Visited the humanoid group at a robotics institute. They build their own robots and need a chrome humanoid left hand with wrist and forearm, as one unit that bolts to their arm. Their experiments are on handling household objects and tools. They want 40 a year.

**What it must do**
- 22 joints in the hand, plus a two-axis wrist and forearm roll.
- Carry 4 kg on the middle of the open palm, forearm level and palm up. Carry the same 4 kg by a handle with the arm hanging.
- Wrist: 35° toward the palm, 25° back, 25° toward the little finger. Roll: 80° each way.
- Open hand to fist within 1 s.

**Size and mass**
- At most 600 mm from the mounting face to the middle fingertip, fingers straight.
- Forearm within a 100 mm circle, because it is pushed through a ring in the robot's sleeve when it is fitted. Palm at most 100 mm wide.
- 2.4 kg. Their shoulder drives are sized for that.

**What it meets**
- The arm ends in a robot flange to ISO 9409-1-50-4-M6.
- One lead with a 5-pole M8 plug brings 48 V, 120 W at most, a data bus and a stop line. No cable may cross the roll joint on the outside.

**Use**
- Dry indoor laboratory, 10 to 35 °C, some hours a day.
- When the stop line opens or the supply fails, a loaded wrist must sink, not drop. It need not hold.
- They repair it themselves. A worn finger drive must come out with hand tools, without taking the forearm apart.
- Visitors see it uncovered, so it should look like bright metal.

**Cost**
They have about €25,000 a unit for parts and assembly, and no budget for large tooling. They change details between batches.

## Design

**Counting drives and loads**

Each finger has four joints (spread, knuckle, middle, end), the thumb five, and one more folds the little-finger side of the palm: 22. If the five end joints follow the joint before them, 17 need their own drive. Wrist and roll make it twenty.

4 kg is 40 N. On the palm its centre lies 55 mm beyond the pitch axis and 30 mm in front of it. Bent back, the wrist holds it 63 mm out: 2.5 N m, plus an estimated 0.4 for the hand. On a handle each finger takes 10 N, at worst 42 mm from the knuckle (0.42 N m) or 26 mm from the middle joint (0.26 N m).

**Where the drives go**

I want cords to pull the fingers. One cord bends the middle and end joints, with a lever of 8.4 mm over the two together, and I expect as little as 0.38 of the pull to arrive after friction, so closing under the handle's load takes 260 / (8.4 × 0.38) = 81 N, or 91 N with the springs' 29 N mm. Holding it takes (260 + 29) / 8.4 = 34 N at most, as friction then helps. I rate the finger drives at 86 N. A fist draws that cord 21.4 mm; at 34 mm/s this takes 0.63 s and 86 N × 0.034 m/s = 2.9 W, so a 4 W, 12 mm motor will do.

A cord spool of 5 mm radius would put 430 N mm through a 12 mm gearhead. A 1 mm lead ball screw asks for about 15 N mm, so I take the screw. The drive is then 108 mm long below its shoulder, and the knuckles are at most 90 mm from the wrist. The drives must live in the forearm.

Nineteen in one ring, at the 17 mm pitch that leaves room for a spanner, need a circle of 103 mm and 115 mm outside. That breaks the 100 mm limit. I stack two rings: twelve finger drives below, and five for thumb and palm with two for the wrist above. A third tier for the wrist would add some 135 mm and break the length limit.

All nineteen share one housing, screw, hollow rod and bush. That is 760 sets a year instead of several small families, and the cost aim decides it. Up to the rod's end only the motors differ: 16 mm ones for the wrist and the thumb's base, and a 16:1 gearhead for the palm fold, whose lever is just 4.6 mm. The fold gets 190 N × 4.6 mm × 0.72 = 0.63 N m against about 0.5 from the little finger and 0.05 from its spring. The screw (Ca 430 N) lasts (430/86)³ = 125 million turns at the fingers' rated pull. Its static rating is 580 N against the highest peak of 240 N, and the thrust pair's is 570 N.

**Past a moving wrist**

Bare cords 8 mm in front of the pitch axis would be drawn almost 10 mm by the wrist's 68° of travel. The screws have 27 mm and a finger uses 23, so that fails. I run 0.7 mm braided polyethylene cord in lined steel sheaths, which bow as slack. The price is friction: 450° of bends at a coefficient of 0.08 passes exp(−0.63) = 0.53.

**A finger that opens by itself**

Three cords serve a finger. Two end left and right in the first link: together they bend the knuckle, opposed they spread it. The third runs to the tip. An opening cord would need a fourth drive per finger, so flat spiral springs open the joints instead. A free finger therefore spreads with only about 0.04 N m, which the knuckle spring allows. A crossed cord makes the end joint follow the middle one.

At the knuckle, 2 × 86 N × 7 mm × 0.53 gives 0.64 N m against 0.42 and the spring's 0.10. Three cords at their 146 N peak load two 3 × 3 mm bushes with 438 / 18 = 24 MPa. Plain flanged bushes of the wrist's 80 MPa grade take that, which the fingers' order must still name; ball bearings small enough to fit would dent.

Links, knuckle blocks and palm frame are 7075, milled and chromed. Most pockets have 1.5 mm corners or larger for the cutter; the narrow slots for cord eyes have 0.8 to 1 mm. The links' gripping faces are silver polyurethane pads.

**Wrist and roll under 4 kg**

One screw per wrist axis gives about 120 N × 15.3 mm = 1.8 N m, which is short of 2.9. So two drives stand behind the palm and push links together for pitch, opposed for yaw. With 5% lost in the links they give 3.5 N m in pitch at the worst end of travel, and 3.6 in yaw near its middle. Because they share the work, the corners of both ranges together aren't reached. With the forearm rolled so that gravity falls between the axes, one screw can need more than its rated force, though less than its peak.

Roll uses a frameless motor of 0.1 N m and a 50:1 strain-wave gear, rated at 3.7 N m. The worst load is 40 N × 58 mm = 2.3 N m plus the hand. The unit sits inside the lower ring of motors, which saves 34 mm of length. Its shaft is hollow, so the supply lead runs up the middle.

Above it, a 24 mm hexagon bar carries the lower deck, and three columns carry the upper one. The payload bends the bar's foot with 14 N m, about 12 MPa through its tapped ends; 6061-T6 yields at about 240.

**Wiring and stopping**

A power board makes 24 V for the motors and 5 V for the sensors. Three driver boards sit on the hexagon, and a palm board reads 24 joint sensors. All motors at rated current would draw about 7 A at 24 V, so the controllers hold the sum under 4.3 A. That is 103 W, and leaves 17 W for the converter's loss and the sensors. When the stop line opens, 3.3 Ω is laid across the motor rail. The motors then brake and the wrist sinks, in pitch onto rubber buffers and in yaw onto metal stops. Brakes would cost mass that I don't have, and the brief doesn't ask the wrist to hold.

**Making forty**

At this volume, and with details changing, I avoid castings. Metal parts are milled or turned; covers, rod guide and clips are sintered in nylon, which needs no tool. Only the eight pad shapes get small moulds. Motors, screws, gear, bearings, springs and magnets are bought.

The roll unit is built on the bench with foot and hexagon. For assembly the flange is bolted to a stand, and later to the arm; the unit is set over it and fixed from the side. Driver boards, lower deck, columns and power board follow, then the complete upper ring. Each finger drive is plugged in and slid sideways into an open notch, where its post clamps it. The finished hand is pinned on last, sheaths and cords are threaded, and the covers close it.

**Against the brief**

- 22 joints, two-axis wrist, roll: met.
- 4 kg on the palm: met by calculation with the yaw at its middle, 2.9 of 3.5 N m.
- 4 kg on a handle: met by calculation for a hand that closes before it lifts, 34 of 86 N. Closing further under the full load is missed by a little at the rated pull: the index finger's middle joint has about 0.27 N m, of which its springs take up to 0.03, against 0.26. The peak pull covers that for a short time, and for longer the finger gearheads need at least 5.6:1 instead of the model's 5.3:1; how far friction in the sheath helps to hold is to be tested.
- Wrist 40° forward, 28° back, 28° toward the little finger, for 35, 25 and 25: met with the other axis at its middle. Roll ±90° for ±80°: met.
- Fist: 0.63 of 1 s at rated speed, met by calculation.
- Length 542 of 600 mm, palm 88 of 100 mm: met.
- Forearm: 93 mm over the supply socket, which stands out furthest. That is met only with the plug out; a straight plug reaches beyond the 100 mm circle, so the lead is plugged in after fitting.
- Mass: missed. I estimate 2.75 kg against 2.4; the nineteen gearmotors alone are 0.7 kg. I see no cheap cure, so I ask the institute: can the shoulder drives carry this?
- Flange and single lead, with no cable outside the roll joint: met, with an M8 socket and plug rated for 60 V; many 5-pole ones stop at 30 V. 120 W: to be tested, since it rests on the controllers and the converter's loss comes out of it too.
- Stop: to be tested, once the speed at which 4 kg sinks is worked out from the motors' data. A grip also gives way slowly, so the robot should set its load down first. When the supply fails it can't, and 4 kg may fall on someone, out of a grip or off the sinking palm: the hand's instructions call for a barrier round the arm's reach while it lifts anything that could hurt.
- Finger drive out from the side: met for the twelve of the four fingers. The seven upper drives need the upper ring lifted, so for the thumb it is missed: a way out to the side has to be worked out for its drives.
- Dry laboratory: met; there are no seals. 10 to 35 °C isn't shown: the motors stand close together without a fan, so their heat at 35 °C has to be worked out.
- Some hours a day: at 43 turns for a fist and back, a finger's screw lasts 2.9 million fists; the cords' wear is to be tested.
- Bright look: met, with chromed links, a mirror-painted thumb shell and silver pads. The palm covers and the rod guide are nylon, which would be a dull grey, so they are smoothed and get the shell's mirror paint; how it wears on the front of the palm, where tools rub, is to be tested.
- €25,000: not costed; parts and assembly have to be priced before release. It decided the common drive and the absence of large tools.

The answer on mass must come before the hand's release. If it is no, drives and frame have to be worked out 0.35 kg lighter, which the model below doesn't have.

design.py (build123d, millimetres) builds the pieces and their assembly, and ends with product, the parts list, where each made piece names the folder of its shop programs. Its other words: bodies: what moves as one, the first standing still; joins: how the copies of a body hold; joints: a tree, each at 0 in the pose drawn; stops: copies that meet at the end of a range; loops: pins that close a linkage; couples: gears, screws, belts and cables; springs: their two ends; cables: drawn only; order: each copy with the way it comes from, and how far; show: about six seconds of the product at work; stands: false if it is held, hung or bolted down; mounted: what a wall, door or bench holds; part_of: the larger machine; carries: the load of its use; yearly: how many are made in a year; spec: the ratings, loads, sizes and flows of such a product; drives: what moves each axis; tools: tool points with their payload. Part 1 of 4:

FILE: design.py
"""Left tendon hand with 22 joints, a two-axis wrist and a rolling forearm that holds all twenty drives."""

from collections import defaultdict, namedtuple
from functools import cache
from math import acos, asin, atan2, ceil, copysign, cos, degrees, exp, hypot, pi, radians, sin, sqrt, tan

from build123d import *


# ---------------------------------------------------------------- Sizes
PLAY = 0.2  # between faces that turn past each other
LEAD_IN = 0.3
TIGHT = 0.01  # a pin's hole and a fixed bearing's seat are reamed so much under their size
KNURL = 0.08  # no reamer is under 2, so a 2 mm pin holds by a knurled end, so much over its hole
SLIP = 0.03  # a pulley's bore is so much over its pin
STOP_GAP = 0.02  # left between two shoulders at the end of a joint's range
CORNER = 1.5  # inside corners of milled pockets
STUD, RELIEF = 4.1, 1.1  # an M3 stud, and the groove behind its thread
PITCHES = {1.6: 0.35, 2: 0.4, 2.5: 0.45, 3: 0.5, 4: 0.7, 5: 0.8, 6: 1}

# Bearings: bore, outside, width
THRUST_PAIR, B6801, CROSSED_ROLLER = (3, 9, 6), (12, 21, 5), (50, 61, 5)
# Flanged plain bushes, where ball bearings small enough to fit would be dented. The flange is the press's stop and the thrust face
Bush = namedtuple("Bush", "bore outside length flange lip")
JOINT_BUSH, SPREAD_BUSH, BUSH_PLAY = Bush(2, 3.5, 2.5, 5, 0.75), Bush(3, 4.5, 3, 7.5, 0.75), 0.05
YAW_BUSH, PITCH_BUSH, SWIVEL_BUSH = Bush(6, 8, 4, 12, 1), Bush(4, 5.5, 6, 9, 0.75), Bush(5, 7, 4, 10, 1)

# Return springs are flat spirals, greased. Strip: width, thickness; the arbor's radius and the width of its slot; outside radius; whole turns
Spiral = namedtuple("Spiral", "width thick arbor slot outside turns")
KNUCKLE_SPIRAL, JOINT_SPIRAL, END_SPIRAL = Spiral(2.3, 0.45, 2.4, 0.5, 5.85, 5), Spiral(1.8, 0.25, 1.9, 0.4, 4.6, 4), Spiral(1.8, 0.2, 1.9, 0.4, 4.6, 3)
TURN_SPIRAL, FOLD_SPIRAL = Spiral(3.8, 0.35, 2.4, 0.4, 5.8, 5), Spiral(2.4, 0.35, 2.4, 0.4, 4.1, 3)
# The inner end is bent into the arbor's slot. The leg lies on a wall, and its narrowed end is bent into a seat there
SPRING_TANG, SPRING_TAB, TAB_SEAT = 0.8, (1.2, 0.9), (1.5, 1)  # length; width and length; diameter and depth
SPRING_LEG, LIFT_LEG, FOLD_LEG, SPRING_GAP = 3.7, 5, 5, 0.1  # along the wall, from the axis to the tab; from the coil to the face beside it

# Bending joints. In a link's own frame z runs to the fingertip, x is the hinge and -y the gripping side.
# core: half the room between the ears; ear, cheek, sheave, magnet: radii; wall: where the spring's leg bears
Joint = namedtuple("Joint", "bush core ear cheek sheave magnet wall spiral")
SMALL = Joint(JOINT_BUSH, 3.2, 4.6, 6.2, 4.3, 3.6, 5, JOINT_SPIRAL)
KNUCKLE = Joint(SPREAD_BUSH, 3.6, 6, 7, 4.6, 4, 6.2, KNUCKLE_SPIRAL)
THUMB_SHEAVE = 5.5  # on the thumb's middle joint, so that its 80 degrees draw the end joint through 105
FLAT = 4.6  # from a link's axis to the face that carries its pad
HOOD_GAP, FLOOR_GAP, SEAM = 0.4, 1.2, 0.1
LINK_BORE, CORD_BUSH = 4.5, (2, 3.2, 2.2, 3)  # the bush: bore, length, from the joint's side to its throat, radius of its flare
LEAD_BORE, WINDOW_FLOOR, LEAD_BOW, LEAD_SPARE = (2.5, 1.9, 3.5), 4.8, 1.5, 1.5  # the way that a sensor is drawn through on its lead: diameter, x, y; radius of the lead's bow, and what is left of it in a fist
ANCHOR, ANCHOR_PIN, ANCHOR_SLOT = (-2.2, 9.4), (2, 16), 2  # the side tendons' eyes swing on a pin: y and z, its size, a slot's width
EYE_PIN = (1.5, 12, 1.55)  # for a cord's eye where there is little room: size, and its hole
ROLLER, ROLLER_GROOVE, ROLLER_SLOT = (4.4, -1.5, 2.55), (1.1, 3.4), 2.6  # between the side tendons: diameter and ends; width and diameter; half its room
REEL, REEL_CORE, REEL_GROOVE, REEL_FLANGE, REEL_Z, REEL_HOLES = 6.6, 3.2, 0.8, 0.4, 12.5, (0.8, 5)  # in each fingertip; the holes: diameter, circle
CROSSED, CURL_X, CROSSED_X = 0.5, 0.27, -0.37  # a finger's crossed cord; it lies beside the third tendon in bushes and grooves
NOTCH = (2.2, 2.6)  # in each hood: width, length
PAD_GLUE, PAD_END = 0.1, FLAT + 0.5  # a pad ends so far from a small joint
SHEAVE_WIDTH, GROOVE, PULLEY_LUG, WINDING_EYE = 1.9, (1.3, 0.7), (0.8, 1, 3.6), 0.8  # the lug: thickness, radius, reach along the hood
MAGNET_WIDTH, JOINT_MAGNET, MAGNET_BORE, SENSOR, SENSOR_X = 2, 1.5, 4.5, (2, 1, 2), 2.1

# Links: length, root joint, joint at the far end, rows of (z, half width, y of the gripping side, y of the back, fullness),
# window under the pad (width, from, to), where the pad starts, the degrees by which its hood lets it bend back, and the window's floor
Link = namedtuple("Link", "length root far rows window pad back floor", defaults=[PAD_END, 0, WINDOW_FLOOR])
FIRST = Link(42, KNUCKLE, SMALL, ((-8, 9.3, -9, 9, 3), (4, 9.3, -9, 9, 3), (22, 8.9, -8.7, 8.6, 2.7), (40, 8.6, -8.2, 8.6, 2.4), (48, 8.6, -8.2, 8.6, 2.4)), (12.4, 11.5, 30), 10.3)
MIDDLE = Link(26, SMALL, SMALL, ((-7, 6.2, -8, 8.4, 2.4), (-3.5, 7.9, -8, 8.4, 2.4), (1, 8.6, -8, 8.4, 2.4), (25, 8.2, -7.5, 7.6, 2.6), (32, 8.2, -7.5, 7.6, 2.6)), (7, 9, 17))
TIP = Link(22.5, SMALL, None, ((-7, 7.6, -7.5, 7.6, 2.6), (1, 8.2, -7.5, 7.6, 2.6), (8, 7.8, -7.5, 7.2, 2.5), (14, 7.2, -6.6, 6.6, 2.4), (18.5, 5.8, -4.4, 5.6, 2.2), (21.3, 3.6, -1.8, 4.2, 2), (22.5, 0.9, 0.8, 2.4, 2)), (7, 9, 16), floor=1.2)
LITTLE_FIRST = Link(27.5, KNUCKLE, SMALL, ((-8, 9.8, -9, 9, 3), (1, 9.8, -9, 9, 3), (14, 8.4, -8.4, 8.3, 2.8), (26, 8, -7.8, 7.8, 2.8), (34, 8, -7.8, 7.8, 2.8)), (12.4, 11.5, 18.5), 10.3)
LITTLE_MIDDLE = Link(25, SMALL, SMALL, ((-7, 7.4, -7.8, 7.8, 2.8), (1, 8, -7.8, 7.8, 2.8), (13, 7.3, -7.4, 7.4, 3), (24, 7.2, -7.2, 7.2, 3.2), (31, 7.2, -7.2, 7.2, 3.2)), (7, 9, 16))
LITTLE_TIP = Link(22, SMALL, None, ((-7, 7.2, -7.2, 7.2, 3.2), (1, 7.2, -7.2, 7.2, 3.2), (8, 6.7, -7.1, 6.9, 2.8), (14, 5.8, -6.2, 6.3, 2.4), (18.3, 4.6, -4.1, 5.3, 2.2), (20.9, 2.9, -1.6, 4, 2), (22, 0.8, 0.8, 2.3, 2)), (7, 9, 16), floor=1.2)
THUMB_MIDDLE = Link(26, KNUCKLE, SMALL, ((-8, 9.6, -8.8, 9, 3), (1, 9.6, -8.8, 9, 3), (13, 9.3, -8.6, 8.4, 2.9), (25, 8.9, -8, 8, 2.8), (32, 8.9, -8, 8, 2.8)), (12.4, 11.5, 17), 7.6)
THUMB_TIP = Link(24.5, SMALL, None, ((-7, 8.9, -8, 8, 2.8), (1, 8.9, -8, 8, 2.8), (9, 8.9, -8.8, 7.6, 2.6), (15, 8.2, -7.2, 7.2, 2.4), (20, 6.4, -3.4, 6.7, 2.2), (23.2, 3.8, 0.8, 6, 2), (24.5, 1, 3.7, 5.3, 2)), (7, 9, 16), back=15, floor=1.6)
TIP_SLOPE_START = 10  # from here the pad's seam rises to the fingertip

# Knuckle block: spread axis along y at its origin, bending axis along x above it
KNUCKLE_RISE, LUG, PLATE = 11, 5, 6
BLOCK_FRONT, BLOCK_BACK, BLOCK_FOOT, BLOCK_POCKET = -6, 8, 4.5, 3.9
BLOCK_STEP = (5.2, 5.3)  # y and z from which the pocket goes on to the spring's wall
THUMB_CORD_PIN = (4.35, 6.35)  # y and z of the pin that takes the eye of the thumb's cord
SADDLE = (1.9, 5, 2.5)  # on the front cheek, for the third tendon: where it starts, its radius along the cord and across it
TENDON_Y, TENDON_X, SPREAD, THUMB_TILT = -6.6, 5, 20, 12
HORN = (5.2, 1)  # on each side of a spread lug, where the block's shoulder stops on it: reach, radius
RIB = (5.5, 8.5, 7.3, -8.8)  # sheath anchor below a spread axis: from, to, half width, front
FERRULE_SEAT, FERRULE_HEAD, FERRULE_LENGTH, FERRULE_MOUTH, SHEATH_SOCKET = 3, (3.6, 2), 3, 0.75, (1.9, 3.8)

# Palm frame: origin on the pitch axis, x toward the little finger, z toward the fingers
# name: x and z of the spread axis, spread, knuckle bend, bend of the two outer joints
FINGERS = {"index": (-30.5, 78, 0, 70, 61), "middle": (-9.5, 79, 0, 70, 68), "ring": (11.5, 71, 0, 70, 81)}
FOLD_ANGLE = 45
FOLD = Pos(21.6, -11, 51.6) * Rot(0, FOLD_ANGLE, 0)  # x along the fold hinge
LITTLE_AT, LITTLE_SPREAD, LITTLE_REST = (1.5, 11, 13.7), 24, 10  # in the fold's frame; angles from the palm's axis
FOLD_LUGS, FOLD_LUG, FOLD_LUG_WIDTH, FOLD_BARREL, FOLD_RANGE = (-6, 20), 4.2, 2.5, 3.5, 45
FOLD_ENDS = FOLD_LUGS[0] + FOLD_LUG_WIDTH + SPREAD_BUSH.lip + BUSH_PLAY, FOLD_LUGS[1] - SPREAD_BUSH.lip - BUSH_PLAY
FOLD_DRUM, FOLD_SEAMS = (16.4, FOLD_ENDS[1], 4.2), (4.5, 11)
FOLD_TAIL, FOLD_POST = (2.4, 9, 1.5), (17.8, -1, -19, -15)  # the stop: width, reach, radius; the sheath's anchor: x, y, from, to
FOLD_EYE = (5.1, 1.55, 3.1)  # the fold tendon's eye: z of its pin, width and length of its slot
THUMB_BASE = Pos(-19.5, -13, 34.5) * Rot(0, 18, 0)  # z along the turn axis
THUMB_TURN, THUMB_LIFT, LIFT_RANGE, THUMB_TILT_AT = 15, 12, (-20, 50), 26.5
YOKE_ENDS, YOKE_BARREL, YOKE_LUG, YOKE_EYE, THUMB_POSTS, POST = (-7.5, 6), 5.5, (-5.4, -3.2), (4.3, 8.3), (-17, 13), 5
TURN_PIN, TURN_ARBOR, TURN_PEG, TURN_PEG_Z = 32, 4.5, (-4.9, -4.8), (-11.5, 2.5)  # the peg takes both the turn tendon's eye and the spring's
TURN_AIM, TURN_FERRULE = 55, (12, -6.3)  # the ferrule points along the tendon's tangent: its angle, and its place in that frame
TURN_RANGE, TURN_HEEL, TURN_TAB = 120, 7.5, 4.5  # the turn's stops on the bracket: reach of the heel, thickness of the ferrule's tab
CRESCENT_CROWN, CRESCENT_ROUND = (2, -7.6), 2  # y and z of the middle of its rim; radius of its inner edge, on which the turn tendon lies with the thumb turned in
THUMB_SHELL_ROWS = ((-2, -11.5, 11.5, -12, 17, 2.8), (8, -11.5, 11.5, -13.5, 17, 2.8), (14, -11.5, 11.5, -13.5, 15.3, 2.8), (24, -11.2, 11.2, -11, 12.2, 3.1), (35, -10.6, 10.6, -9.3, 9.8, 3.6))
THUMB_SCREW, THUMB_CHANNEL = (2.5, 16.5), (1.2, 4.25, 0.5, 20)  # the channel in the core's back, for the sensors' lead and its bow: x from and to, floor, end
# Palm skin: rows of (z, x0, x1, y0, y1, fullness, depth of the hollow)
PALM_ROWS = ((-5, -31, 33.5, -13, 11.5, 4.5, 0), (7, -34, 38, -16, 12.5, 4.5, 0), (18, -36.5, 42.5, -17.5, 13, 4.2, 1), (28, -38, 43.5, -17.5, 13, 4.2, 3), (42, -39.5, 44, -17, 13, 4.6, 3.5),
             (55, -40.8, 44, -16, 13, 5.5, 2.5), (68, -41.6, 44, -13, 12.5, 7, 0.8), (79, -41.6, 44, -10.5, 12, 7, 0), (88, -41, 44, -10, 11.5, 7, 0))
SEGMENT_ROWS = ((28, 23, 45, -14, 12.5, 4.5), (42, 23, 45.5, -14, 12.5, 4.5), (55, 22.6, 46, -12.8, 12, 5), (65, 22.4, 46, -10.4, 11.5, 6), (74, 22.4, 46, -10, 11.5, 6))
COVER_WALL, SEGMENT_WALL, COVER_SPLIT, PALM_EDGE, FOLD_GAP = 1.5, 2.3, -1, 21, 3.8
THUMB_RECESS = ((-50, 68.5), (-23.5, 51.5), (-17.5, 54), (-11, 52.5), (-4.5, 47.5), (-12.2, 18.5), (-27, 18.5), (-50, 24.5))
FACET = ((54, 16, -16.2), (73, 20.4, -12.2))  # the bevel beside the folding segment: z, and x and y of its inner edge
COVER_SCREWS, SEGMENT_SCREW, COVER_HEAD = ((-19, 12.5), (28, 19), (-20, 70.5), (1.8, 62.5)), (16.3, 8.6), 7.5
SEGMENT_PORT = (-2, 0, 1.5)  # the round opening under the little finger, from its spread axis
PALM_BOARD, PALM_BOARD_AT, PALM_BOARD_SCREWS = (32, 36, 1), (7, 4.5, 31), ((-6, 0), (6, 0))

# Wrist: origin on the yaw axis
YAW, PITCH_RISE = -10, 10
BARREL, CHEEK_X, WRIST_CHEEK, TONGUE, TONGUE_RADIUS, CROSS_FACE = 6, 23, 6, 5.9, 7, 7
BARREL_END = CHEEK_X - PITCH_BUSH.lip - BUSH_PLAY
CROSS_SLOT, CROSS_ROOF, WAIST, COLLAR = TONGUE / 2 + YAW_BUSH.lip + BUSH_PLAY, 4.6, 11, (3, 6.6)  # the collars: width, radius
YAW_RANGE, PITCH_RANGE = (-10, 28), (-28, 40)
YAW_HORN, PITCH_DOWEL, BUFFER, CHEEK_LOBE = (10.2, 2), (3, 12, 9.8), (6, 5), 3.4  # the stops. Horn: reach, radius; dowel: size, and its radius from the pitch axis; its buffer: diameter, length
LEVER, LEVER_END, LINK_X, LINK_LENGTH = (18.5, -1.7), 5, 16, 57.5
STRAP_SCREWS, STRAP_Z, STRAP_WIDTH, STRAP_BOW, STRAP = 16.5, 0.3, 5.6, 4.8, 2.4
PALM_FOOT, PITCH_MAGNET, YAW_SENSOR = BARREL + 1.5, -18, (0, CROSS_FACE, 5.4)
BALL, BALL_RISE, SOCKET_SHANK = 7, 5.5, 9  # the ball joint at a link's foot
SWIVEL, SWIVEL_THROAT, LINK_PIN, LINK_EYE, EYE_NECK, EYE_SHANK = (7, 8), 4.2, (3, 8), (7, 3), 8, 14  # the cardan joint at its head. Fork: height, width; eye: diameter, thickness
SWIVEL_SHOULDER = CHEEK_X - SWIVEL_BUSH.lip - LINK_X - BUSH_PLAY / 2
SWIVEL_END, SWIVEL_WASHER = SWIVEL_SHOULDER + WRIST_CHEEK + 2 * SWIVEL_BUSH.lip + BUSH_PLAY, (2.7, 8, 0.8)

FOOT_Z, LOWER_Z, UPPER_Z, DECK, DECK_WEB, LOWER_DECK = 72, 142, 277, 11, 4, 5.5
RING_Z = UPPER_Z + DECK
YAW_Z = RING_Z + 67
LOWER_RING, UPPER_RING, LOBE, VALLEY = 37, 29, 6.2, 2.1
LOWER_STATIONS = (-166, -139, -104, -76, -41, -13.5, 13.5, 41, 76, 104, 139, 166)  # degrees from the palm side toward the little finger; their posts stand between the upper motors
ROD_STATIONS, COLUMN_STATIONS, REAR_LOBES = (-59, -27, 0, 27, 59), (-90, 90, 180), (-150, -121, 121, 150)
WRIST_STATIONS, WRIST_RING = (-140, 140), 22.5  # under the levers, so that the links lean 5 degrees at most
GUIDE_HEIGHT, GUIDE_RADII, GUIDE_SLOT, GUIDE_EXIT, WASHER = 33, (32.5, 30), (7, 25), 26.6, (3.2, 6, 0.5)
CONE, STEM, STEM_SCREWS = (23.5, 10, 59), 22, 16.5
CLIPS = {-110: (32.5, 32, 20), -27: (33, 24, 4), 17: (33, 24, -8), 78: (33.5, 32, -14)}  # station: radius, and the degrees by which it leans in, and round toward the little finger
HEX, HEX_BORE, HEX_PILOT, HEX_SCREWS = 24, 12, 15, 20.5
COLUMN, COLUMN_FOOT = 12, (8, 15)

# Ball-screw actuator: origin on the housing's shoulder, z up
TUBE, TUBE_BORE, TUBE_LENGTH, TUBE_THREAD, TUBE_PITCH, TUBE_FLATS = 12, 8, 54, 10, 0.75, (11, -33, -27)
BORE_END, NECK_BORE = 3.6, 7.5  # the bore steps down short of the nose's relief, which so keeps its wall
TUBE_SEAM = (0.5, 0.3, 7)  # round tubes and columns: width, depth, below the deck
NOSE, NOSE_RELIEF, MOTOR_NOSE, DECK_HOLE = DECK, 1.3, 5, 10.1  # the nose is a plain pilot as far as the lower deck is thick, then a thread
SPINDLE, SPINDLE_COLLAR, NUT_THREAD = 4, 4.8, 6  # the ball screw, the collar on its bearings, and the fine thread on its nut's nose
STROKE, LEAD, NUT_LOW, NUT_LENGTH, NUT_NOSE, NUT = 27, 1, -35.5, 10, 2.5, 7.9
THRUST_Z, COUPLING, COUPLING_LENGTH, TANG = -36, 6.8, 6.5, (1.5, 2.5)
MOTORS = {"Finger": (12, 54), "Fold": (12, 59), "Wrist": (16, 60)}  # diameter, and length with gearhead and encoder; the wrist's motor works the two joints of the thumb's base too
MOTOR_GAP = 0.2  # left under the housing, so that the gearhead's nose clamps the bearings
ROD, ROD_FLAT, ROD_LENGTH, ROD_BORES, ROD_BUSH = 5.5, 2.5, 37, (4.2, 27.6), (7, 3)  # the rod is as thick as its clamp, so that the screw has room inside it
BUSH_Z = NOSE - 1 - ROD_BUSH[1]
ROD_FOOT = BUSH_Z - 0.05 - (NUT_LOW + NUT_LENGTH + STROKE)  # meets the bush at the end of the stroke
ROD_LAND = BORE_END - PLAY - (NUT_LOW + NUT_LENGTH + STROKE)  # the part of the foot that slides in the housing's bore
CLAMP, CLAMP_TIP, CLAMP_BOSS = (5.5, 7), (3.2, 1.8), (3, 0.8, 4.7)  # the tapered tip: diameter, length; the boss: diameter, length, height
CLAMP_TOP = NUT_LOW + NUT_LENGTH + ROD_LENGTH + CLAMP[1]
CLAMP_STROKE = DECK + GUIDE_SLOT[1] - CLAMP_TOP  # until a clamp meets the end of its slot
SHEATH_POST, POST_BORE, POST_FOOT, POST_THREAD, POST_HEXAGON = 8.5, 6.2, 7.4, 4, (8, 8.5, 14.5)  # the hexagon, below the upper motors: across flats, from, to
SPLICE = 22  # length of a tendon's eye with its buried tail, which is 1 thick
SHEATH, SHEATH_BORE, TENDON, SHEATH_BOW = 1.8, 1.2, 0.7, 6  # a splice passes the bore; a finger's sheath bows out so far above its post, as slack for the wrist

# Base: the tool's side of ISO 9409-1-50-4-M6, and the cap that goes over it
FLANGE, FLANGE_SPIGOT, FLANGE_BOLTS, MOUNT_Z, FLANGE_TOP, BASE_TOP = 63, 31.5, 50, 4, 14, 19.5
SKIRT_SCREW_Z, SKIRT_STATIONS, SOCKET_Z, SOCKET_FLAT, SOCKET_THREAD = 9.3, (22.5, 112.5, 202.5, 292.5), 10, 35.3, 3.8

# Forearm roll. It turns with the forearm, inside the lower motors, on a hub that stands on the base; in its own frame z points down
ROLL_Z, CARRIER_TOP, HOUSING_TOP, MOTOR_BORE, ROLL_TOP, ROLL_OUTSIDE, RING = 24, 7, 12.5, 38, 51, 72, 2.5
ROLL = Pos(0, 0, ROLL_Z + ROLL_TOP) * Rot(0, 180, 0)
SEAT_TOP = ROLL_TOP - 0.1  # housing and hub end under the output bearing's face, so that ring and base clamp it
ROLL_BODY, ROLL_SHOULDER, ROLL_RANGE, ROLL_DOWEL = 25.5, 43, 90, (3, 12)
SHAFT_BEARINGS, SHAFT_FLAT, STATOR_Z, GEAR_Z, HUB_Z, ROLL_RATIO = (9, 29), 5.4, 16, 35, 45, 50
FOOT_SCREWS, GEAR_SCREWS, FLEX_SCREWS, HUB_SCREWS, RING_SCREWS = 44, 44, 17, 42, 66.5

# Boards: width, height, thickness
DRIVER_BOARD, DRIVER_Z, DRIVER_STATIONS, DRIVER_SCREWS, SPACER = (46, 51, 1.6), LOWER_Z - 26.5, (0, -120, 120), ((0, -12), (0, 12)), 2
BOARD_CORNER, DRIVER_HOLE, POWER_HOLE, PALM_HOLE = 2, 2.7, 3.2, 2.2
MOTOR_SOCKETS, SOCKET_ROW, MOTOR_PLUG, DRIVER_FEED, UPRIGHT_SOCKET = (-15.9, -5.3, 5.3, 15.9), 22, 6, (-14, 3), 9.6  # all are plugged from the front
POWER_BOARD, POWER_Z, POWER_SCREWS, STANDOFF = (40, 76, 1.6), UPPER_Z - 45, ((0, -22), (0, 22)), 16
POWER_SOCKETS = {"left": (-11, -38), "right": (11, -38), "supply": (-11.7, -24.5), "front": (11.7, -24.5), "roll": (11, -14), "palm": (0, 38)}  # their mouths
PALM_SOCKETS = {"index": (9, 18), "middle": (0, 18), "ring": (-9, 18), "little": (-16, 8), "fold": (-16, -8), "thumb": (16, 8), "wrist": (16, -8), "forearm": (0, -18)}

X, Y, Z = Vector(1, 0, 0), Vector(0, 1, 0), Vector(0, 0, 1)
CUT, KEEP, BASE = Mode.SUBTRACT, Mode.INTERSECT, (Align.CENTER, Align.CENTER, Align.MIN)


# ---------------------------------------------------------------- Features, each made in the builder that is open
def peg(d, at, along, length, mode=Mode.ADD):
    with Locations(Plane(at, z_dir=along)):
        Cylinder(d / 2, length, align=BASE, mode=mode)


def hole(d, at, along, depth, lead_in=0):
    peg(d, at, along, depth, CUT)
    if lead_in:
        with Locations(Plane(at, z_dir=along)):
            Cone(d / 2 + lead_in, d / 2, lead_in, align=BASE, mode=CUT)


def pin_hole(d):
    return max(d - TIGHT, 2)


def seat_hole(bearing):
    return bearing[1] - TIGHT


def thread(d, at, along, depth, pitch=None, drilled=None, male=False):
    """A thread as the product lists it; a blind one is drilled on to that depth."""
    at, pitch = Vector(at), pitch or PITCHES[d]
    return {"male": male, "d": d, "pitch": pitch, "from": tuple(at), "to": tuple(at + Vector(along).normalized() * depth), **({"drilled": drilled} if drilled else {})}


def tap(threads):
    for t in threads:
        way = Vector(t["to"]) - Vector(t["from"])
        hole(t["d"], t["from"], way, way.length)
        if "drilled" in t:
            hole(round(t["d"] - t["pitch"] + 0.001, 2 if t["d"] <= 3 else 1), t["from"], way, t["drilled"])


def block(x0, x1, y0, y1, z0, z1, mode=Mode.ADD, at=Location()):
    with Locations(at * Pos((x0 + x1) / 2, (y0 + y1) / 2, (z0 + z1) / 2)):
        Box(abs(x1 - x0), abs(y1 - y0), abs(z1 - z0), mode=mode)


def outline(*corners):
    """A flat face; a corner is (a, b), or (a, b, radius) where it is rounded."""
    face = Face(Wire.make_polygon([c[:2] for c in corners]))
    for a, b, radius in (c for c in corners if len(c) > 2):
        face = face.fillet_2d(radius, [face.vertices().sort_by_distance((a, b, 0))[0]])
    return face


def disc(radius, a=0, b=0):
    return Face(Wire.make_circle(radius, Plane((a, b, 0))))


def panel(a0, a1, b0, b1, radius=0):
    return outline(*((a, b, radius) if radius else (a, b) for a, b in ((a0, b0), (a1, b0), (a1, b1), (a0, b1))))


def hull(*rounds):
    """The taut outline round circles (a, b, radius), given anticlockwise."""
    touches = []
    for (a, b, r), (c, d, s) in zip(rounds, rounds[1:] + rounds[:1]):
        way = Vector(c - a, d - b)
        lean = (r - s) / way.length
        out = way.normalized() * lean + way.normalized().cross(Z) * sqrt(1 - lean**2)
        touches.append((Vector(a, b) + out * r, Vector(c, d) + out * s))
    edges = []
    for (start, end), (onward, _) in zip(touches, touches[1:] + touches[:1]):
        edges += [Edge.make_line(start, end), Edge.make_tangent_arc(end, end - start, onward)]
    return Face(Wire(edges))


def joined(*faces):
    with BuildSketch() as sketch:
        for face in faces:
            add(face if face.normal_at().Z > 0 else -face)
    return sketch.sketch.face()


def along_x(face, x0, x1, mode=Mode.ADD, at=Location()):
    """Extrudes a face that is drawn in (y, z)."""
    extrude(at * Plane.YZ.offset(x0).location * face, x1 - x0, dir=Plane(at).x_dir, mode=mode)


def along_y(face, y0, y1, mode=Mode.ADD, at=Location()):
    """Extrudes a face that is drawn in (x, z)."""
    extrude(at * Plane.XZ.offset(-y0).location * face, y1 - y0, dir=Plane(at).y_dir, mode=mode)


def along_z(face, z0, z1, mode=Mode.ADD, at=Location()):
    extrude(at * Pos(0, 0, z0) * face, z1 - z0, dir=Plane(at).z_dir, mode=mode)


def turn(*profile, mode=Mode.ADD):
    """Revolves corners (radius, z) about z."""
    revolve(Plane.XZ.location * outline(*profile), Axis.Z, mode=mode)


def sleeve(bore, outside, z0, z1, edge=0):
    r, s = bore / 2, outside / 2
    turn(*([(r, z0), (s - edge, z0), (s, z0 + edge), (s, z1 - edge), (s - edge, z1), (r, z1)] if edge else [(r, z0), (s, z0), (s, z1), (r, z1)]))


def point(frame, *xyz):
    return (frame * Pos(*xyz)).position


def way(frame, direction):
    return point(frame, *direction) - frame.position


def station(angle, radius=0, z=0):
    """A place round the forearm, its x pointing outward; 0 degrees is the palm side."""
    return Rot(0, 0, angle - 90) * Pos(radius, 0, z)


def circle_of(diameter, count, z, first=0):
    return [station(first + 360 * k / count, diameter / 2, z).position for k in range(count)]


def section(z, x0, x1, y0, y1, fullness, hollow=0):
    """A closed outline at z: 2 is an ellipse, 7 nearly square. The hollow dishes the middle of the gripping side."""
    points = []
    for k in range(32):
        across, deep = sin(pi * k / 16), cos(pi * k / 16)
        reach = (abs(across) ** fullness + abs(deep) ** fullness) ** (-1 / fullness)
        x, y = reach * across, reach * deep
        dish = hollow * exp(-((x + 0.1) / 0.45) ** 2) * max(-y, 0)
        points.append(Vector((x0 + x1 + x * (x1 - x0)) / 2, (y0 + y1 + y * (y1 - y0)) / 2 + dish, z))
    return Wire([Edge.make_spline(points, periodic=True, parameters=list(range(33)))])


@cache
def skin(rows, wall=0, count=13):
    """A smooth body along z through the rows, taken at even steps on curves that never overshoot them; with a wall, the room inside."""
    rows = [(z, x0 + wall, x1 - wall, y0 + wall, y1 - wall, *rest) for z, x0, x1, y0, y1, *rest in rows]
    steps = [hypot(b[0] - a[0], max(abs(v - u) for u, v in zip(a[1:5], b[1:5]))) for a, b in zip(rows, rows[1:])]
    rates = [[(v - u) / h for u, v in zip(a, b)] for a, b, h in zip(rows, rows[1:], steps)]
    slopes = [rates[0], *([2 * p * q / (p + q) if p * q > 0 else 0 for p, q in zip(a, b)] for a, b in zip(rates, rates[1:])), rates[-1]]
    sections = []
    for i in range(count):
        s, k = i * sum(steps) / (count - 1), 0
        while k < len(steps) - 1 and s > steps[k]:
            s, k = s - steps[k], k + 1
        t, h = s / steps[k], steps[k]
        sections.append(section(*((1 + 2 * t) * (1 - t) ** 2 * a + t * (1 - t) ** 2 * h * p + t * t * (3 - 2 * t) * b + t * t * (t - 1) * h * q for a, b, p, q in zip(rows[k], rows[k + 1], slopes[k], slopes[k + 1]))))
    return Solid.make_loft(sections)


# ---------------------------------------------------------------- Fingers and thumb
def ear_face(joint):
    return joint.core + joint.bush.length


def flange_face(joint):
    """Where the flange of an ear's bush lies."""
    return ear_face(joint) + PLAY - BUSH_PLAY - joint.bush.lip


def link_skin(link):
    return skin(tuple((z, -half, half, *rest) for z, half, *rest in link.rows), count=11 if link.far else 15)


def pad_seam(link):
    """The line (y, z) from the root outward on which the pad lies."""
    if link.far:
        return [(-FLAT, SEAM / 2), (-FLAT, link.length - SEAM / 2)]
    return [(-FLAT, SEAM / 2), (-FLAT, TIP_SLOPE_START), (link.rows[-1][2] - 0.4, link.length + 0.5)]


def fork(joint, hood=SEAM / 2):
    """The room for the ears of the link before, under a hood on the back."""
    half = ear_face(joint) + PLAY
    along_y(panel(-half, half, -12, joint.ear + FLOOR_GAP, CORNER), -15, joint.ear + HOOD_GAP, CUT)
    block(-half, half, 0, 15, -12, hood, CUT)


def bush_seat(bush, at, inward, depth):
    """A seat from a face, with the flange sunk until it stands just proud."""
    sunk = bush.lip + BUSH_PLAY - PLAY
    hole(bush.flange + 0.2, at, inward, sunk)
    hole(bush.outside, Vector(at) + inward * sunk, inward, depth - sunk, LEAD_IN)


def ear_seats(joint, z):
    for side in (-1, 1):
        bush_seat(joint.bush, (side * ear_face(joint), 0, z), -side * X, ear_face(joint))


def anchor_slots(*sides):
    """Room for a tendon's eye to swing on its pin, from straight to square."""
    (y, z), half = ANCHOR, ANCHOR_SLOT / 2
    hole(pin_hole(ANCHOR_PIN[0]), (-15, y, z), X, 30)
    for side in sides:
        along_y(panel(side * TENDON_X - half - 0.02, side * TENDON_X + half + 0.02, KNUCKLE.ear - 1, z + 4.2, half + 0.01), -15, y + 2.2, CUT)


def tab_seat(spiral, leg=SPRING_LEG, beside=SHEAVE_WIDTH / 2):
    """Where the seat for a spring's tab lies on its wall: along the hinge, and back from it."""
    return -beside - SPRING_GAP - spiral.width / 2, -leg - sqrt(TAB_SEAT[0] ** 2 - SPRING_TAB[0] ** 2) / 2 + 0.02


def reel_threads(link):
    return [] if link.far else [thread(2, (0, link.floor, REEL_Z), Y, 3.8, drilled=4.4)]


def spread_lug(x, z, stop):
    """The eye of a spread pin, with a horn each side on which the block's shoulder comes down at that angle."""
    reach, radius = HORN
    horn = Vector(reach, LUG + HOOD_GAP - radius - STOP_GAP).rotate(Axis.Z, -stop)
    return hull((x, z, LUG), (x + horn.X, z + horn.Y, radius), (x, z, LUG), (x - horn.X, z + horn.Y, radius))


def link_body(link):
    length, root, far = link[:3]
    seam, (width, start, end) = pad_seam(link), link.window
    hood = SEAM / 2 + link.rows[1][3] * tan(radians(link.back))
    with BuildPart() as part:
        ends = [disc(root.cheek), *([disc(far.ear, 0, length)] if far else []), *([panel(0, root.cheek, 0, hood)] if link.back else [])]
        along_x(joined(outline(*seam, (12, seam[-1][1]), (12, hood), (0, hood)), *ends), -12, 12)
        fork(root, hood)
        widest = max(row[1] for row in link.rows) + 0.1
        for side in (-1, 1):
            hole(pin_hole(root.bush.bore), (side * widest, 0, 0), -side * X, widest, LEAD_IN + 0.1)
        along_y(panel(-width / 2, width / 2, start, end, 2.1), -15, link.floor, CUT)  # window
        hole(LINK_BORE, (0, 0, 0), Z, length if far else start + 0.3)
        if root is KNUCKLE:
            anchor_slots(-1, 1)
            block(-ROLLER_SLOT, ROLLER_SLOT, -15, link.floor, root.ear, start + 1, CUT)  # for the roller and the lead
        for z in [0] * (root is SMALL) + [length] * bool(far):
            along_y(panel(-NOTCH[0] / 2, NOTCH[0] / 2, z - NOTCH[1], z + NOTCH[1], NOTCH[0] / 2 - 0.05), 3, 15, CUT)
        if far:
            swing = joined(disc(far.cheek + HOOD_GAP, 0, length), panel(0, 15, length - 3.5, length + 8))
            for side in (-1, 1):
                along_x(swing, side * ear_face(far), side * 15, CUT)
                x = side * ear_face(far)
                along_y(outline((x + side, length - 1.7), (x + side, length + 1), (x - side * 1.7, length + 1)), far.ear + 0.05, 15, CUT)  # clears the next fork's round corners
            along_y(panel(-far.core, far.core, length - far.ear - FLOOR_GAP, length + 12, CORNER), -15, far.ear + HOOD_GAP, CUT)
            ear_seats(far, length)
            hole(LEAD_BORE[0], (*LEAD_BORE[1:], length), -Z, length - (start + 1) * (root is KNUCKLE))
            x, z = tab_seat(far.spiral)
            hole(TAB_SEAT[0], (x, far.wall, length + z), Y, TAB_SEAT[1])
        tap(reel_threads(link))
        add(link_skin(link), mode=KEEP)
    return part.part


def pad_ends(link):
    return link.pad, link.length - PAD_END


def pad_face(link):
    """What shows of a pad. Its ends slope, so that two pads just meet when their joint is square."""
    seam, (first, last) = [(y - PAD_GLUE, z) for y, z in pad_seam(link)], pad_ends(link)
    y = seam[0][0]
    side = outline((y - 5, first + 5), (y, first), (y, last), (y - 5, last - 5)) if link.far else outline((y - 8, first + 8), (y, first), *seam[1:], (y - 8, seam[-1][1]))
    with BuildPart() as part:
        add(link_skin(link))
        along_x(side, -15, 15, KEEP)
        for z in [first] * (link.root is SMALL) + [last] * bool(link.far):
            along_y(panel(-1.2, 1.2, z - 2.2, z + 2.2, 1.1), -15, y + 0.01, CUT)
    return part.part


def link_pad(link):
    """The gripping side of a link: soft, glossy and coloured silver right through."""
    (width, start, end), (first, last), y = link.window, pad_ends(link), -FLAT - PAD_GLUE
    end = min(end, last - 1 if link.far else TIP_SLOPE_START + 3.6)
    with BuildPart() as part:
        add(pad_face(link))
        along_y(panel(-width / 2 + PLAY, width / 2 - PLAY, max(start + PLAY, first + 2.3 * (link.root is SMALL)), min(end - PLAY, last - 2.3 * bool(link.far)), 2), y - 0.5, -FLAT + 1.2)  # locates in the window
    return part.part


def make_first_link(): return link_body(FIRST)
def make_middle_link(): return link_body(MIDDLE)
def make_tip_link(): return link_body(TIP)
def make_little_first_link(): return link_body(LITTLE_FIRST)
def make_little_middle_link(): return link_body(LITTLE_MIDDLE)
def make_little_tip_link(): return link_body(LITTLE_TIP)
def make_thumb_middle_link(): return link_body(THUMB_MIDDLE)
def make_thumb_tip_link(): return link_body(THUMB_TIP)
def make_first_pad(): return link_pad(FIRST)
def make_middle_pad(): return link_pad(MIDDLE)
def make_tip_pad(): return link_pad(TIP)
def make_little_first_pad(): return link_pad(LITTLE_FIRST)
def make_little_middle_pad(): return link_pad(LITTLE_MIDDLE)
def make_little_tip_pad(): return link_pad(LITTLE_TIP)
def make_thumb_middle_pad(): return link_pad(THUMB_MIDDLE)
def make_thumb_tip_pad(): return link_pad(THUMB_TIP)


def make_cord_roller():  # takes a finger's third tendon round the corner into its first link; it turns, greased, on the anchor pin
    (outside, low, high), (width, floor), bore = ROLLER, ROLLER_GROOVE, (ANCHOR_PIN[0] + SLIP) / 2
    r, a, b = outside / 2, CURL_X - width / 2, CURL_X + width / 2
    with BuildPart() as part:
        turn((bore, low), (r, low), (r, a), (floor / 2, a), (floor / 2, b), (r, b), (r, high), (bore, high))
    return part.part


REEL_HEIGHT = 3 * REEL_FLANGE + 2 * REEL_GROOVE
REEL_GROOVES = [REEL_FLANGE + REEL_GROOVE / 2, REEL_HEIGHT - REEL_FLANGE - REEL_GROOVE / 2]


def make_cord_reel():
    """The third tendon's eye lies in the upper groove. The crossed cord is knotted through a hole and lies three turns in the lower one: a pin spanner takes it up, and the screw clamps the reel."""
    with BuildPart() as part:
        sleeve(2.2, REEL, 0, REEL_HEIGHT)
        for z in REEL_GROOVES:
            turn((REEL_CORE / 2, z - REEL_GROOVE / 2), (REEL, z - REEL_GROOVE / 2), (REEL, z + REEL_GROOVE / 2), (REEL_CORE / 2, z + REEL_GROOVE / 2), mode=CUT)
        for p in circle_of(REEL_HOLES[1], 4, 0, 45):
            hole(REEL_HOLES[0], p, Z, REEL_HEIGHT)
    return part.part


def make_knuckle_block():
    half, stop = ear_face(KNUCKLE), KNUCKLE_RISE - BLOCK_BACK * tan(radians(15)) - SEAM
    slot, (start, saddle, across), (x, z) = PLATE / 2 + SPREAD_BUSH.lip + BUSH_PLAY, SADDLE, tab_seat(KNUCKLE.spiral)
    with BuildPart() as part:
        side = outline((BLOCK_FRONT, -6), (-BLOCK_FRONT, -6), (-BLOCK_FRONT, 4.6, 2.1), (BLOCK_BACK, 6), (BLOCK_BACK, stop), (0, stop), (0, KNUCKLE_RISE), (BLOCK_FRONT, KNUCKLE_RISE))
        along_x(joined(side, disc(KNUCKLE.ear, 0, KNUCKLE_RISE)), -half, half)
        along_y(hull((0, 0, BLOCK_FOOT), (half - 1, 4, 1.01), (half - 1, 20, 1.01), (1 - half, 20, 1.01), (1 - half, 4, 1.01)), -10, 10, KEEP)
        block(-10, 10, -slot, slot, -10, LUG + HOOD_GAP, CUT)
        for floor, wall in ((BLOCK_POCKET, BLOCK_STEP[0]), (BLOCK_STEP[1], KNUCKLE.wall)):
            along_y(panel(-KNUCKLE.core, KNUCKLE.core, floor, 25, CORNER), -10, wall, CUT)
        block(-KNUCKLE.core, KNUCKLE.core, -10, 10, stop, 25, CUT)
        ear_seats(KNUCKLE, KNUCKLE_RISE)
        hole(pin_hole(SPREAD_BUSH.bore), (0, BLOCK_FRONT, 0), Y, 15, LEAD_IN)
        hole(TAB_SEAT[0], (x, BLOCK_BACK, KNUCKLE_RISE + z), -Y, BLOCK_BACK - KNUCKLE.wall)
        hole(EYE_PIN[2], (-half, *THUMB_CORD_PIN), X, 2 * half)
        face = BLOCK_FRONT - 0.02
        revolve(Pos(0, 0, start) * disc(across, 0, face - across), Axis((0, face + saddle, start), -X), 30, mode=CUT)
    return part.part


def arbor_slot(spiral, z0, z1):
    """Sawn across the arbor along x, for a spiral's inner end."""
    block(-5, 5, -spiral.slot / 2, spiral.slot / 2, z0, z1, CUT)


LUG_FACES = GROOVE[0] / 2, GROOVE[0] / 2 + PULLEY_LUG[0]


def lug_tip(joint):
    return PULLEY_LUG[1] + STOP_GAP - joint.ear - HOOD_GAP, -PULLEY_LUG[2]


def pulley(joint):
    """Along z: an arbor for the spring, the sheave, a lug, a seat for the magnet. It is loose on its pin; the spring holds the lug on the next link's hood, and so clocks the magnet."""
    # The spring is wound on the bench by the eye in the lug, and its leg is wired to that eye until the joint's pin is in
    bore, end, half, groove, floor = (joint.bush.bore + SLIP) / 2, joint.core - 0.1, SHEAVE_WIDTH / 2, GROOVE[0] / 2, joint.sheave - GROOVE[1]
    arbor, seat = joint.spiral.arbor, MAGNET_BORE / 2 - 0.02
    with BuildPart() as part:
        turn((0, -end), (arbor, -end), (arbor, -half), (joint.sheave, -half), (joint.sheave, -groove), (floor, -groove), (floor, groove), (seat, groove), (seat, end - 0.2), (seat - 0.2, end), (0, end))
        along_z(hull((0, 0, joint.sheave), (*lug_tip(joint), PULLEY_LUG[1])), *LUG_FACES)
        hole(WINDING_EYE, (*lug_tip(joint), LUG_FACES[0]), Z, PULLEY_LUG[0])
        arbor_slot(joint.spiral, -end, -half)
        hole(2 * bore, (0, 0, end), -Z, 2 * end, LEAD_IN)
    return part.part


THUMB_KNUCKLE = KNUCKLE._replace(sheave=THUMB_SHEAVE)


def make_thumb_pulley(): return pulley(THUMB_KNUCKLE)
def make_joint_pulley(): return pulley(SMALL)
def make_knuckle_pulley(): return pulley(KNUCKLE)


def make_thumb_yoke():
    """z along the turn axis; the lift axis lies along y, toward -x."""
    low, high = YOKE_ENDS
    half, out, (x, y), slot = ear_face(KNUCKLE), -KNUCKLE_RISE, TURN_PEG, ANCHOR_SLOT / 2 + 0.02
    with BuildPart() as part:
        along_z(hull((0, 0, YOKE_BARREL), (-4, half - 1, 1), (-20, half - 1, 1), (-20, 1 - half, 1), (-4, 1 - half, 1)), low, 11)
        side = outline((7, low), (7, high), (YOKE_LUG[1], high), (YOKE_LUG[1], 10.6), (YOKE_LUG[0], 10.6), (YOKE_LUG[0], high), (out, high), (out, -KNUCKLE.ear), (-8, -KNUCKLE.ear, 1.1), (-6.9, low))
        along_y(joined(side, disc(KNUCKLE.ear, out, 0)), -10, 10, KEEP)
        block(-10, 0, -10, YOKE_EYE[0] - 2.1, high, 12, CUT)
        for side in (-1, 1):
            bush_seat(KNUCKLE.bush, (out, side * half, 0), -side * Y, half)
        for floor, corner in ((-4, CORNER), (-KNUCKLE.wall, 2.1)):
            along_z(panel(-25, YOKE_LUG[0], -KNUCKLE.core, KNUCKLE.core, corner), floor, high, CUT)
        along_z(panel(-25, -4.6, -KNUCKLE.core, 1, 2.1), -KNUCKLE.wall, high, CUT)  # deeper where the spring lies
        along_z(panel(-25, -7.4, -KNUCKLE.core, KNUCKLE.core, CORNER), -10, 0, CUT)
        for z, along in ((low, Z), (high, -Z)):
            bush_seat(SPREAD_BUSH, (0, 0, z), along, (high - low) / 2)
        hole(FERRULE_SEAT, (0, *YOKE_EYE), -X, 10)  # anchors the lift tendon's sheath
        along_y(panel(x - 2, -1, -slot, slot, slot - 0.01), -half, y + 1.8, CUT)  # for the turn tendon's eye
        hole(pin_hole(2), (x, y, low), Z, high - low)
        beside, back = tab_seat(KNUCKLE.spiral, LIFT_LEG)
        hole(TAB_SEAT[0], (out - back, beside, low), Z, -KNUCKLE.wall - low)
    return part.part


YOKE_SPACER = (YOKE_ENDS[1] + PLAY, THUMB_POSTS[1] - MAGNET_WIDTH)


def make_yoke_spacer():  # takes the yoke's thrust up to the magnet and the upper post
    with BuildPart() as part:
        sleeve(3.1, 4.6, *YOKE_SPACER)
    return part.part


ARBOR_Z = THUMB_POSTS[0], THUMB_POSTS[0] + POST, YOKE_ENDS[0] - PLAY


def make_turn_arbor():  # pressed into the lower post: it carries the turn spring, the pin's end and the yoke's thrust
    (low, shoulder, top), spigot, r = ARBOR_Z, TURN_ARBOR / 2 + 0.015, TURN_SPIRAL.arbor
    with BuildPart() as part:
        turn((0, low), (spigot - LEAD_IN, low), (spigot, low + LEAD_IN), (spigot, shoulder), (r + 0.5, shoulder), (r + 0.5, shoulder + 0.3), (r, shoulder + 0.3), (r, top), (0, top))
        arbor_slot(TURN_SPIRAL, shoulder + 0.3, top)
        hole(SPREAD_BUSH.bore + 0.01, (0, 0, top), -Z, top - low)
    return part.part


BRACKET_SEAT = -THUMB_BASE.position.Y

BRACKET_THREADS = [thread(2.5, (0, BRACKET_SEAT, z + POST / 2), -Y, 6, drilled=7.5) for z in THUMB_POSTS]
TURN_SEAT = Rot(0, 0, TURN_AIM) * Plane((*TURN_FERRULE, 0), z_dir=-X).location


def make_thumb_bracket():
    """The core's cheeks stop on its heel with the thumb turned out, and on the slanted end of its tab with the thumb turned in."""
    (s, v), low, high, a, b = TURN_FERRULE, THUMB_POSTS[0], THUMB_POSTS[1] + POST, 4.2, 3.5
    cheek, slant, front, end = THUMB_CORE_HALF + STOP_GAP, radians(TURN_AIM + 90 - TURN_RANGE), s - TURN_TAB, v - 2.6
    knee, nose = (front * cos(slant) - cheek) / sin(slant), (cheek + end * sin(slant)) / cos(slant)
    with BuildPart() as part:
        along_z(outline((nose, end), (s, end), (s, 8), (front, 8), (front, knee, 2.1)), -b, b, at=Rot(0, 0, TURN_AIM))
        block(-20, 20, 0, BRACKET_SEAT, low, high, KEEP)
        block(-TURN_HEEL, a, cheek, BRACKET_SEAT, -b, b)
        fillet(part.edges().filter_by(Axis.Z).sort_by_distance((0, cheek, 0))[0], 2.1)
        along_y(outline((-a, low), (a, low), (a, high), (-a, high), (-a, b, 2.1), (-TURN_HEEL, b), (-TURN_HEEL, -b), (-a, -b, 2.1)), BRACKET_SEAT - PLATE / 2, BRACKET_SEAT)
        for z in THUMB_POSTS:
            along_z(joined(panel(-a, a, 0, BRACKET_SEAT), disc(a)), z, z + POST)
        hole(pin_hole(SPREAD_BUSH.bore), (0, 0, high), -Z, POST, LEAD_IN)
        hole(TURN_ARBOR, (0, 0, low), Z, POST)
        hole(FERRULE_SEAT, TURN_SEAT.position, way(TURN_SEAT, Z), s - nose)
        tap(BRACKET_THREADS)
    return part.part


THUMB_RIB = (THUMB_TILT_AT - RIB[1], THUMB_TILT_AT - RIB[0])
THUMB_CORE_HALF = ear_face(KNUCKLE) + PLAY + 2.4
THUMB_CORE_THREADS = [thread(2, (-RIB[2], *THUMB_SCREW), X, 4.5, drilled=5.5)]


def make_thumb_core():
    """The thumb's first link, with a crescent on the cheek that shows."""
    half, neck, rib = THUMB_CORE_HALF, RIB[2], THUMB_RIB
    with BuildPart() as part:
        side = outline((-FLAT, SEAM / 2), (8, SEAM / 2), (8, 12), (6, 15), (6, rib[1]), (PLATE / 2, rib[1]), (PLATE / 2, 35), (-PLATE / 2, 35), (-PLATE / 2, rib[1]), (RIB[3], rib[1]), (RIB[3], rib[0]), (-FLAT, rib[0]))
        along_x(joined(side, disc(KNUCKLE.cheek)), -half, half)
        with BuildSketch(Plane.YZ.offset(-half)):
            with BuildLine():
                ThreePointArc((-12.5, 1), CRESCENT_CROWN, (16.5, 0.5))
                Polyline((16.5, 0.5), (15.5, 1.8), (10, -0.3), (8, -0.3), (8, 2), (0, 2), (-6.5, -0.6), (-11.5, 2.2), (-12.5, 1))
            make_face()
        extrude(amount=half - ear_face(KNUCKLE) - PLAY)
        plan = outline((-half, -10), (half, -10), (half, 10.6), (neck, 13, 2.1), (neck, rib[1]), (4, rib[1]), (4, THUMB_TILT_AT), (-4, THUMB_TILT_AT), (-4, rib[1]), (-neck, rib[1]), (-neck, 13, 2.1), (-half, 10.6))
        along_y(joined(plan, spread_lug(0, THUMB_TILT_AT, THUMB_TILT)), -20, 20, KEEP)
        fork(KNUCKLE)
        fillet(part.edges().sort_by_distance((-ear_face(KNUCKLE) - PLAY, *CRESCENT_CROWN))[0], CRESCENT_ROUND)
        hole(pin_hole(KNUCKLE.bush.bore), (-half, 0, 0), X, 2 * half, LEAD_IN)
        hole(SPREAD_BUSH.outside, (0, -PLATE / 2, THUMB_TILT_AT), Y, PLATE, LEAD_IN)
        for x in (-TENDON_X, TENDON_X):
            hole(FERRULE_SEAT, (x, TENDON_Y, rib[1]), -Z, 4)
        anchor_slots(1)
        x0, x1, floor, end = THUMB_CHANNEL
        along_y(panel(x0, x1, KNUCKLE.ear - 1, end, CORNER), floor, 15, CUT)
        tap(THUMB_CORE_THREADS)
    return part.part


def make_thumb_shell():
    """Slides over the core from its tip."""
    end, half, neck = THUMB_SHELL_ROWS[-1][0] - 1, THUMB_CORE_HALF + PLAY, RIB[2] + 0.5
    with BuildPart() as part:
        add(skin(THUMB_SHELL_ROWS, count=8))
        along_x(outline((-16, end), (-16, 13), (-11, 3.2, 9), (-3, 0), (8, 0), (15.5, 2.6, 6), (20, 10), (20, end)), -15, 15, KEEP)
        along_x(disc(KNUCKLE.cheek + 2.3, 0, THUMB_TILT_AT + KNUCKLE_RISE), -15, 15, CUT)
        loft([Pos(0, 0, z) * panel(-x, x, y0, y1, r) for z, x, y0, y1, r in ((-1, half, -14, 8.3, 0.3), (10.9, half, -12, 8.3, 0.3), (14, neck, -11, 8.3, 1), (22, neck, -9.4, 8.3, 1), (27, 8, -8, 8.3, 1.5), (end + 1, 9.1, -7.8, 8.4, 1.5))], ruled=True, mode=CUT)
        peg(4.6, (-RIB[2] - 0.1, *THUMB_SCREW), -X, 1.7)
        hole(2.4, (-15, *THUMB_SCREW), X, 9)
        hole(4.2, (-15, *THUMB_SCREW), X, 6)
    return part.part


# ---------------------------------------------------------------- Palm
def flat_in(frame, x, z):
    p = point(frame, x, 0, z)
    return p.X, p.Z


FOLD_BACK = -FOLD.position.Y  # from the fold hinge back to the plate's middle
BOARD_SEATS = [(PALM_BOARD_AT[0] + a, PALM_BOARD_AT[2] + b) for a, b in PALM_BOARD_SCREWS]
PALM_FRAME_THREADS = [thread(2, (x, PALM_BOARD_AT[1], z), -Y, PALM_BOARD_AT[1] + PLATE / 2) for x, z in BOARD_SEATS]
PITCH_STOP = Vector(0, 0, -PITCH_DOWEL[2]).rotate(Axis.X, -PITCH_RANGE[0] - degrees(asin((CROSS_SLOT - BUFFER[0] / 2 - STOP_GAP) / PITCH_DOWEL[2])))  # its buffer meets the cross's apron, bent back


def make_palm_frame():
    inner, outer, foot = CHEEK_X, CHEEK_X + WRIST_CHEEK, PALM_FOOT
    (ix, iz), (mx, mz), (rx, rz) = (f[:2] for f in FINGERS.values())
    neck, drop, half = 4, RIB[0], PLATE / 2
    with BuildPart() as part:
        edge = outline((-outer, foot), (outer, foot), (outer, 13), (35, 22, 5), (37.5, 30, 3), flat_in(FOLD, FOLD_LUGS[1] + FOLD_LUG_WIDTH, -SEAM / 2), flat_in(FOLD, FOLD_LUGS[0] + FOLD_LUG_WIDTH, -SEAM / 2), flat_in(FOLD, FOLD_LUGS[0], FOLD_LUG), (rx + RIB[2], 61),
                       (rx + RIB[2], rz - drop), (rx + neck, rz - drop), (rx + neck, rz), (rx - neck, rz), (rx - neck, rz - drop), (0.8, rz - drop, 2.1), (0.8, mz - drop),
                       (mx + neck, mz - drop), (mx + neck, mz), (mx - neck, mz), (mx - neck, mz - drop), (-17, mz - drop), (-22, iz - drop),
                       (ix + neck, iz - drop), (ix + neck, iz), (ix - neck, iz), (ix - neck, iz - drop), (ix - RIB[2], iz - drop), (ix - RIB[2], 65, 2), (-20, 54, 3), (-31, 19, 3), (-outer, 14))
        along_y(joined(edge, *(spread_lug(x, z, SPREAD) for x, z, *_ in FINGERS.values())), -half, half)
        for side in (-1, 1):
            lobes = hull((0, 0, BARREL), (*LEVER, LEVER_END)), hull((0, 0, BARREL), (PITCH_STOP.Y, PITCH_STOP.Z, CHEEK_LOBE))
            along_x(joined(*lobes, outline((-BARREL, 0), (BARREL, 0), (half, 13), (-half, 13))), side * inner, side * outer)
            hole(pin_hole(PITCH_DOWEL[0]), X * side * outer + PITCH_STOP, -side * X, WRIST_CHEEK)
            for bush, centre in ((PITCH_BUSH, (0, 0)), (SWIVEL_BUSH, LEVER)):
                hole(bush.outside, (side * outer, *centre), -side * X, WRIST_CHEEK, LEAD_IN)
        for x, z, *_ in FINGERS.values():
            block(x - RIB[2], x + RIB[2], RIB[3], 0, z - RIB[1], z - RIB[0])
            hole(SPREAD_BUSH.outside, (x, -half, z), Y, PLATE, LEAD_IN)
            for k in (-1, 0, 1):
                hole(FERRULE_SEAT, (x + k * TENDON_X, TENDON_Y, z - RIB[0]), -Z, RIB[1] - RIB[0])
        for x in FOLD_LUGS:
            along_x(joined(disc(FOLD_LUG), panel(0, FOLD_BACK + half, -FOLD_LUG, FOLD_LUG)), x, x + FOLD_LUG_WIDTH, at=FOLD)
            hole(SPREAD_BUSH.outside, point(FOLD, x, 0, 0), way(FOLD, X), FOLD_LUG_WIDTH)
        for x in (FOLD_LUGS[0] + FOLD_LUG_WIDTH, FOLD_LUGS[1] - 4.4):
            along_y(panel(x, x + 4.4, -2.3, 5, 2.1), 0, FOLD_BACK + half, CUT, FOLD)  # lets the cutter clear the lugs' corners
        x, z = tab_seat(FOLD_SPIRAL, FOLD_LEG, 0)
        hole(TAB_SEAT[0], point(FOLD, x, FOLD_BACK - half, z), Y, TAB_SEAT[1])
        x, y, z0, z1 = FOLD_POST
        block(x - 2.6, x + 2.6, y - 2.3, FOLD_BACK, z0, z1, at=FOLD)
        hole(FERRULE_SEAT, point(FOLD, x, y, z1), -way(FOLD, Z), z1 - z0)
        x, low, high = 28, THUMB_POSTS[0] - 0.05, THUMB_POSTS[1] + POST + 0.05
        along_y(outline((-15, low), (6.5, low, 2.1), (6.5, -7.5, 2.1), (x, -7.5, 2.1), (x, 0, 2.1), (15, 4, 2.1), (6.5, 4, 2.1), (6.5, high, 2.1), (-15, high)), BRACKET_SEAT - 10, BRACKET_SEAT, CUT, THUMB_BASE)
        for z in THUMB_POSTS:
            hole(2.9, point(THUMB_BASE, 0, 0, z + POST / 2), Y, 20)
        for x, z in BOARD_SEATS:
            peg(5, (x, 0, z), Y, PALM_BOARD_AT[1])
        for x, z in COVER_SCREWS:
            hole(2.5, (x, -half, z), Y, PLATE)
        along_y(outline((-14.5, 12, 3), (22, 12, 3), (22, 18, 2.1), (14.5, 25.5, 3), (-9, 25.5, 3)), -half, 0, CUT)  # lightening pockets
        along_y(outline((-2, 37, 3), (18, 37, 3), (12, 55, 3), (-13, 62, 3), (-7, 52, 3)), -half, 0, CUT)
        tap(PALM_FRAME_THREADS)
    return part.part


LITTLE_RIB = Pos(*LITTLE_AT) * Rot(0, LITTLE_REST - FOLD_ANGLE, 0)  # the little finger's middle position, in the fold's frame
FOLD_TAIL_ANGLE = degrees(asin((FOLD_BACK - PLATE / 2 - FOLD_TAIL[2] - STOP_GAP) / FOLD_TAIL[1])) - FOLD_RANGE
FOLD_CORD = FOLD_DRUM[2] + TENDON / 2 + 0.05
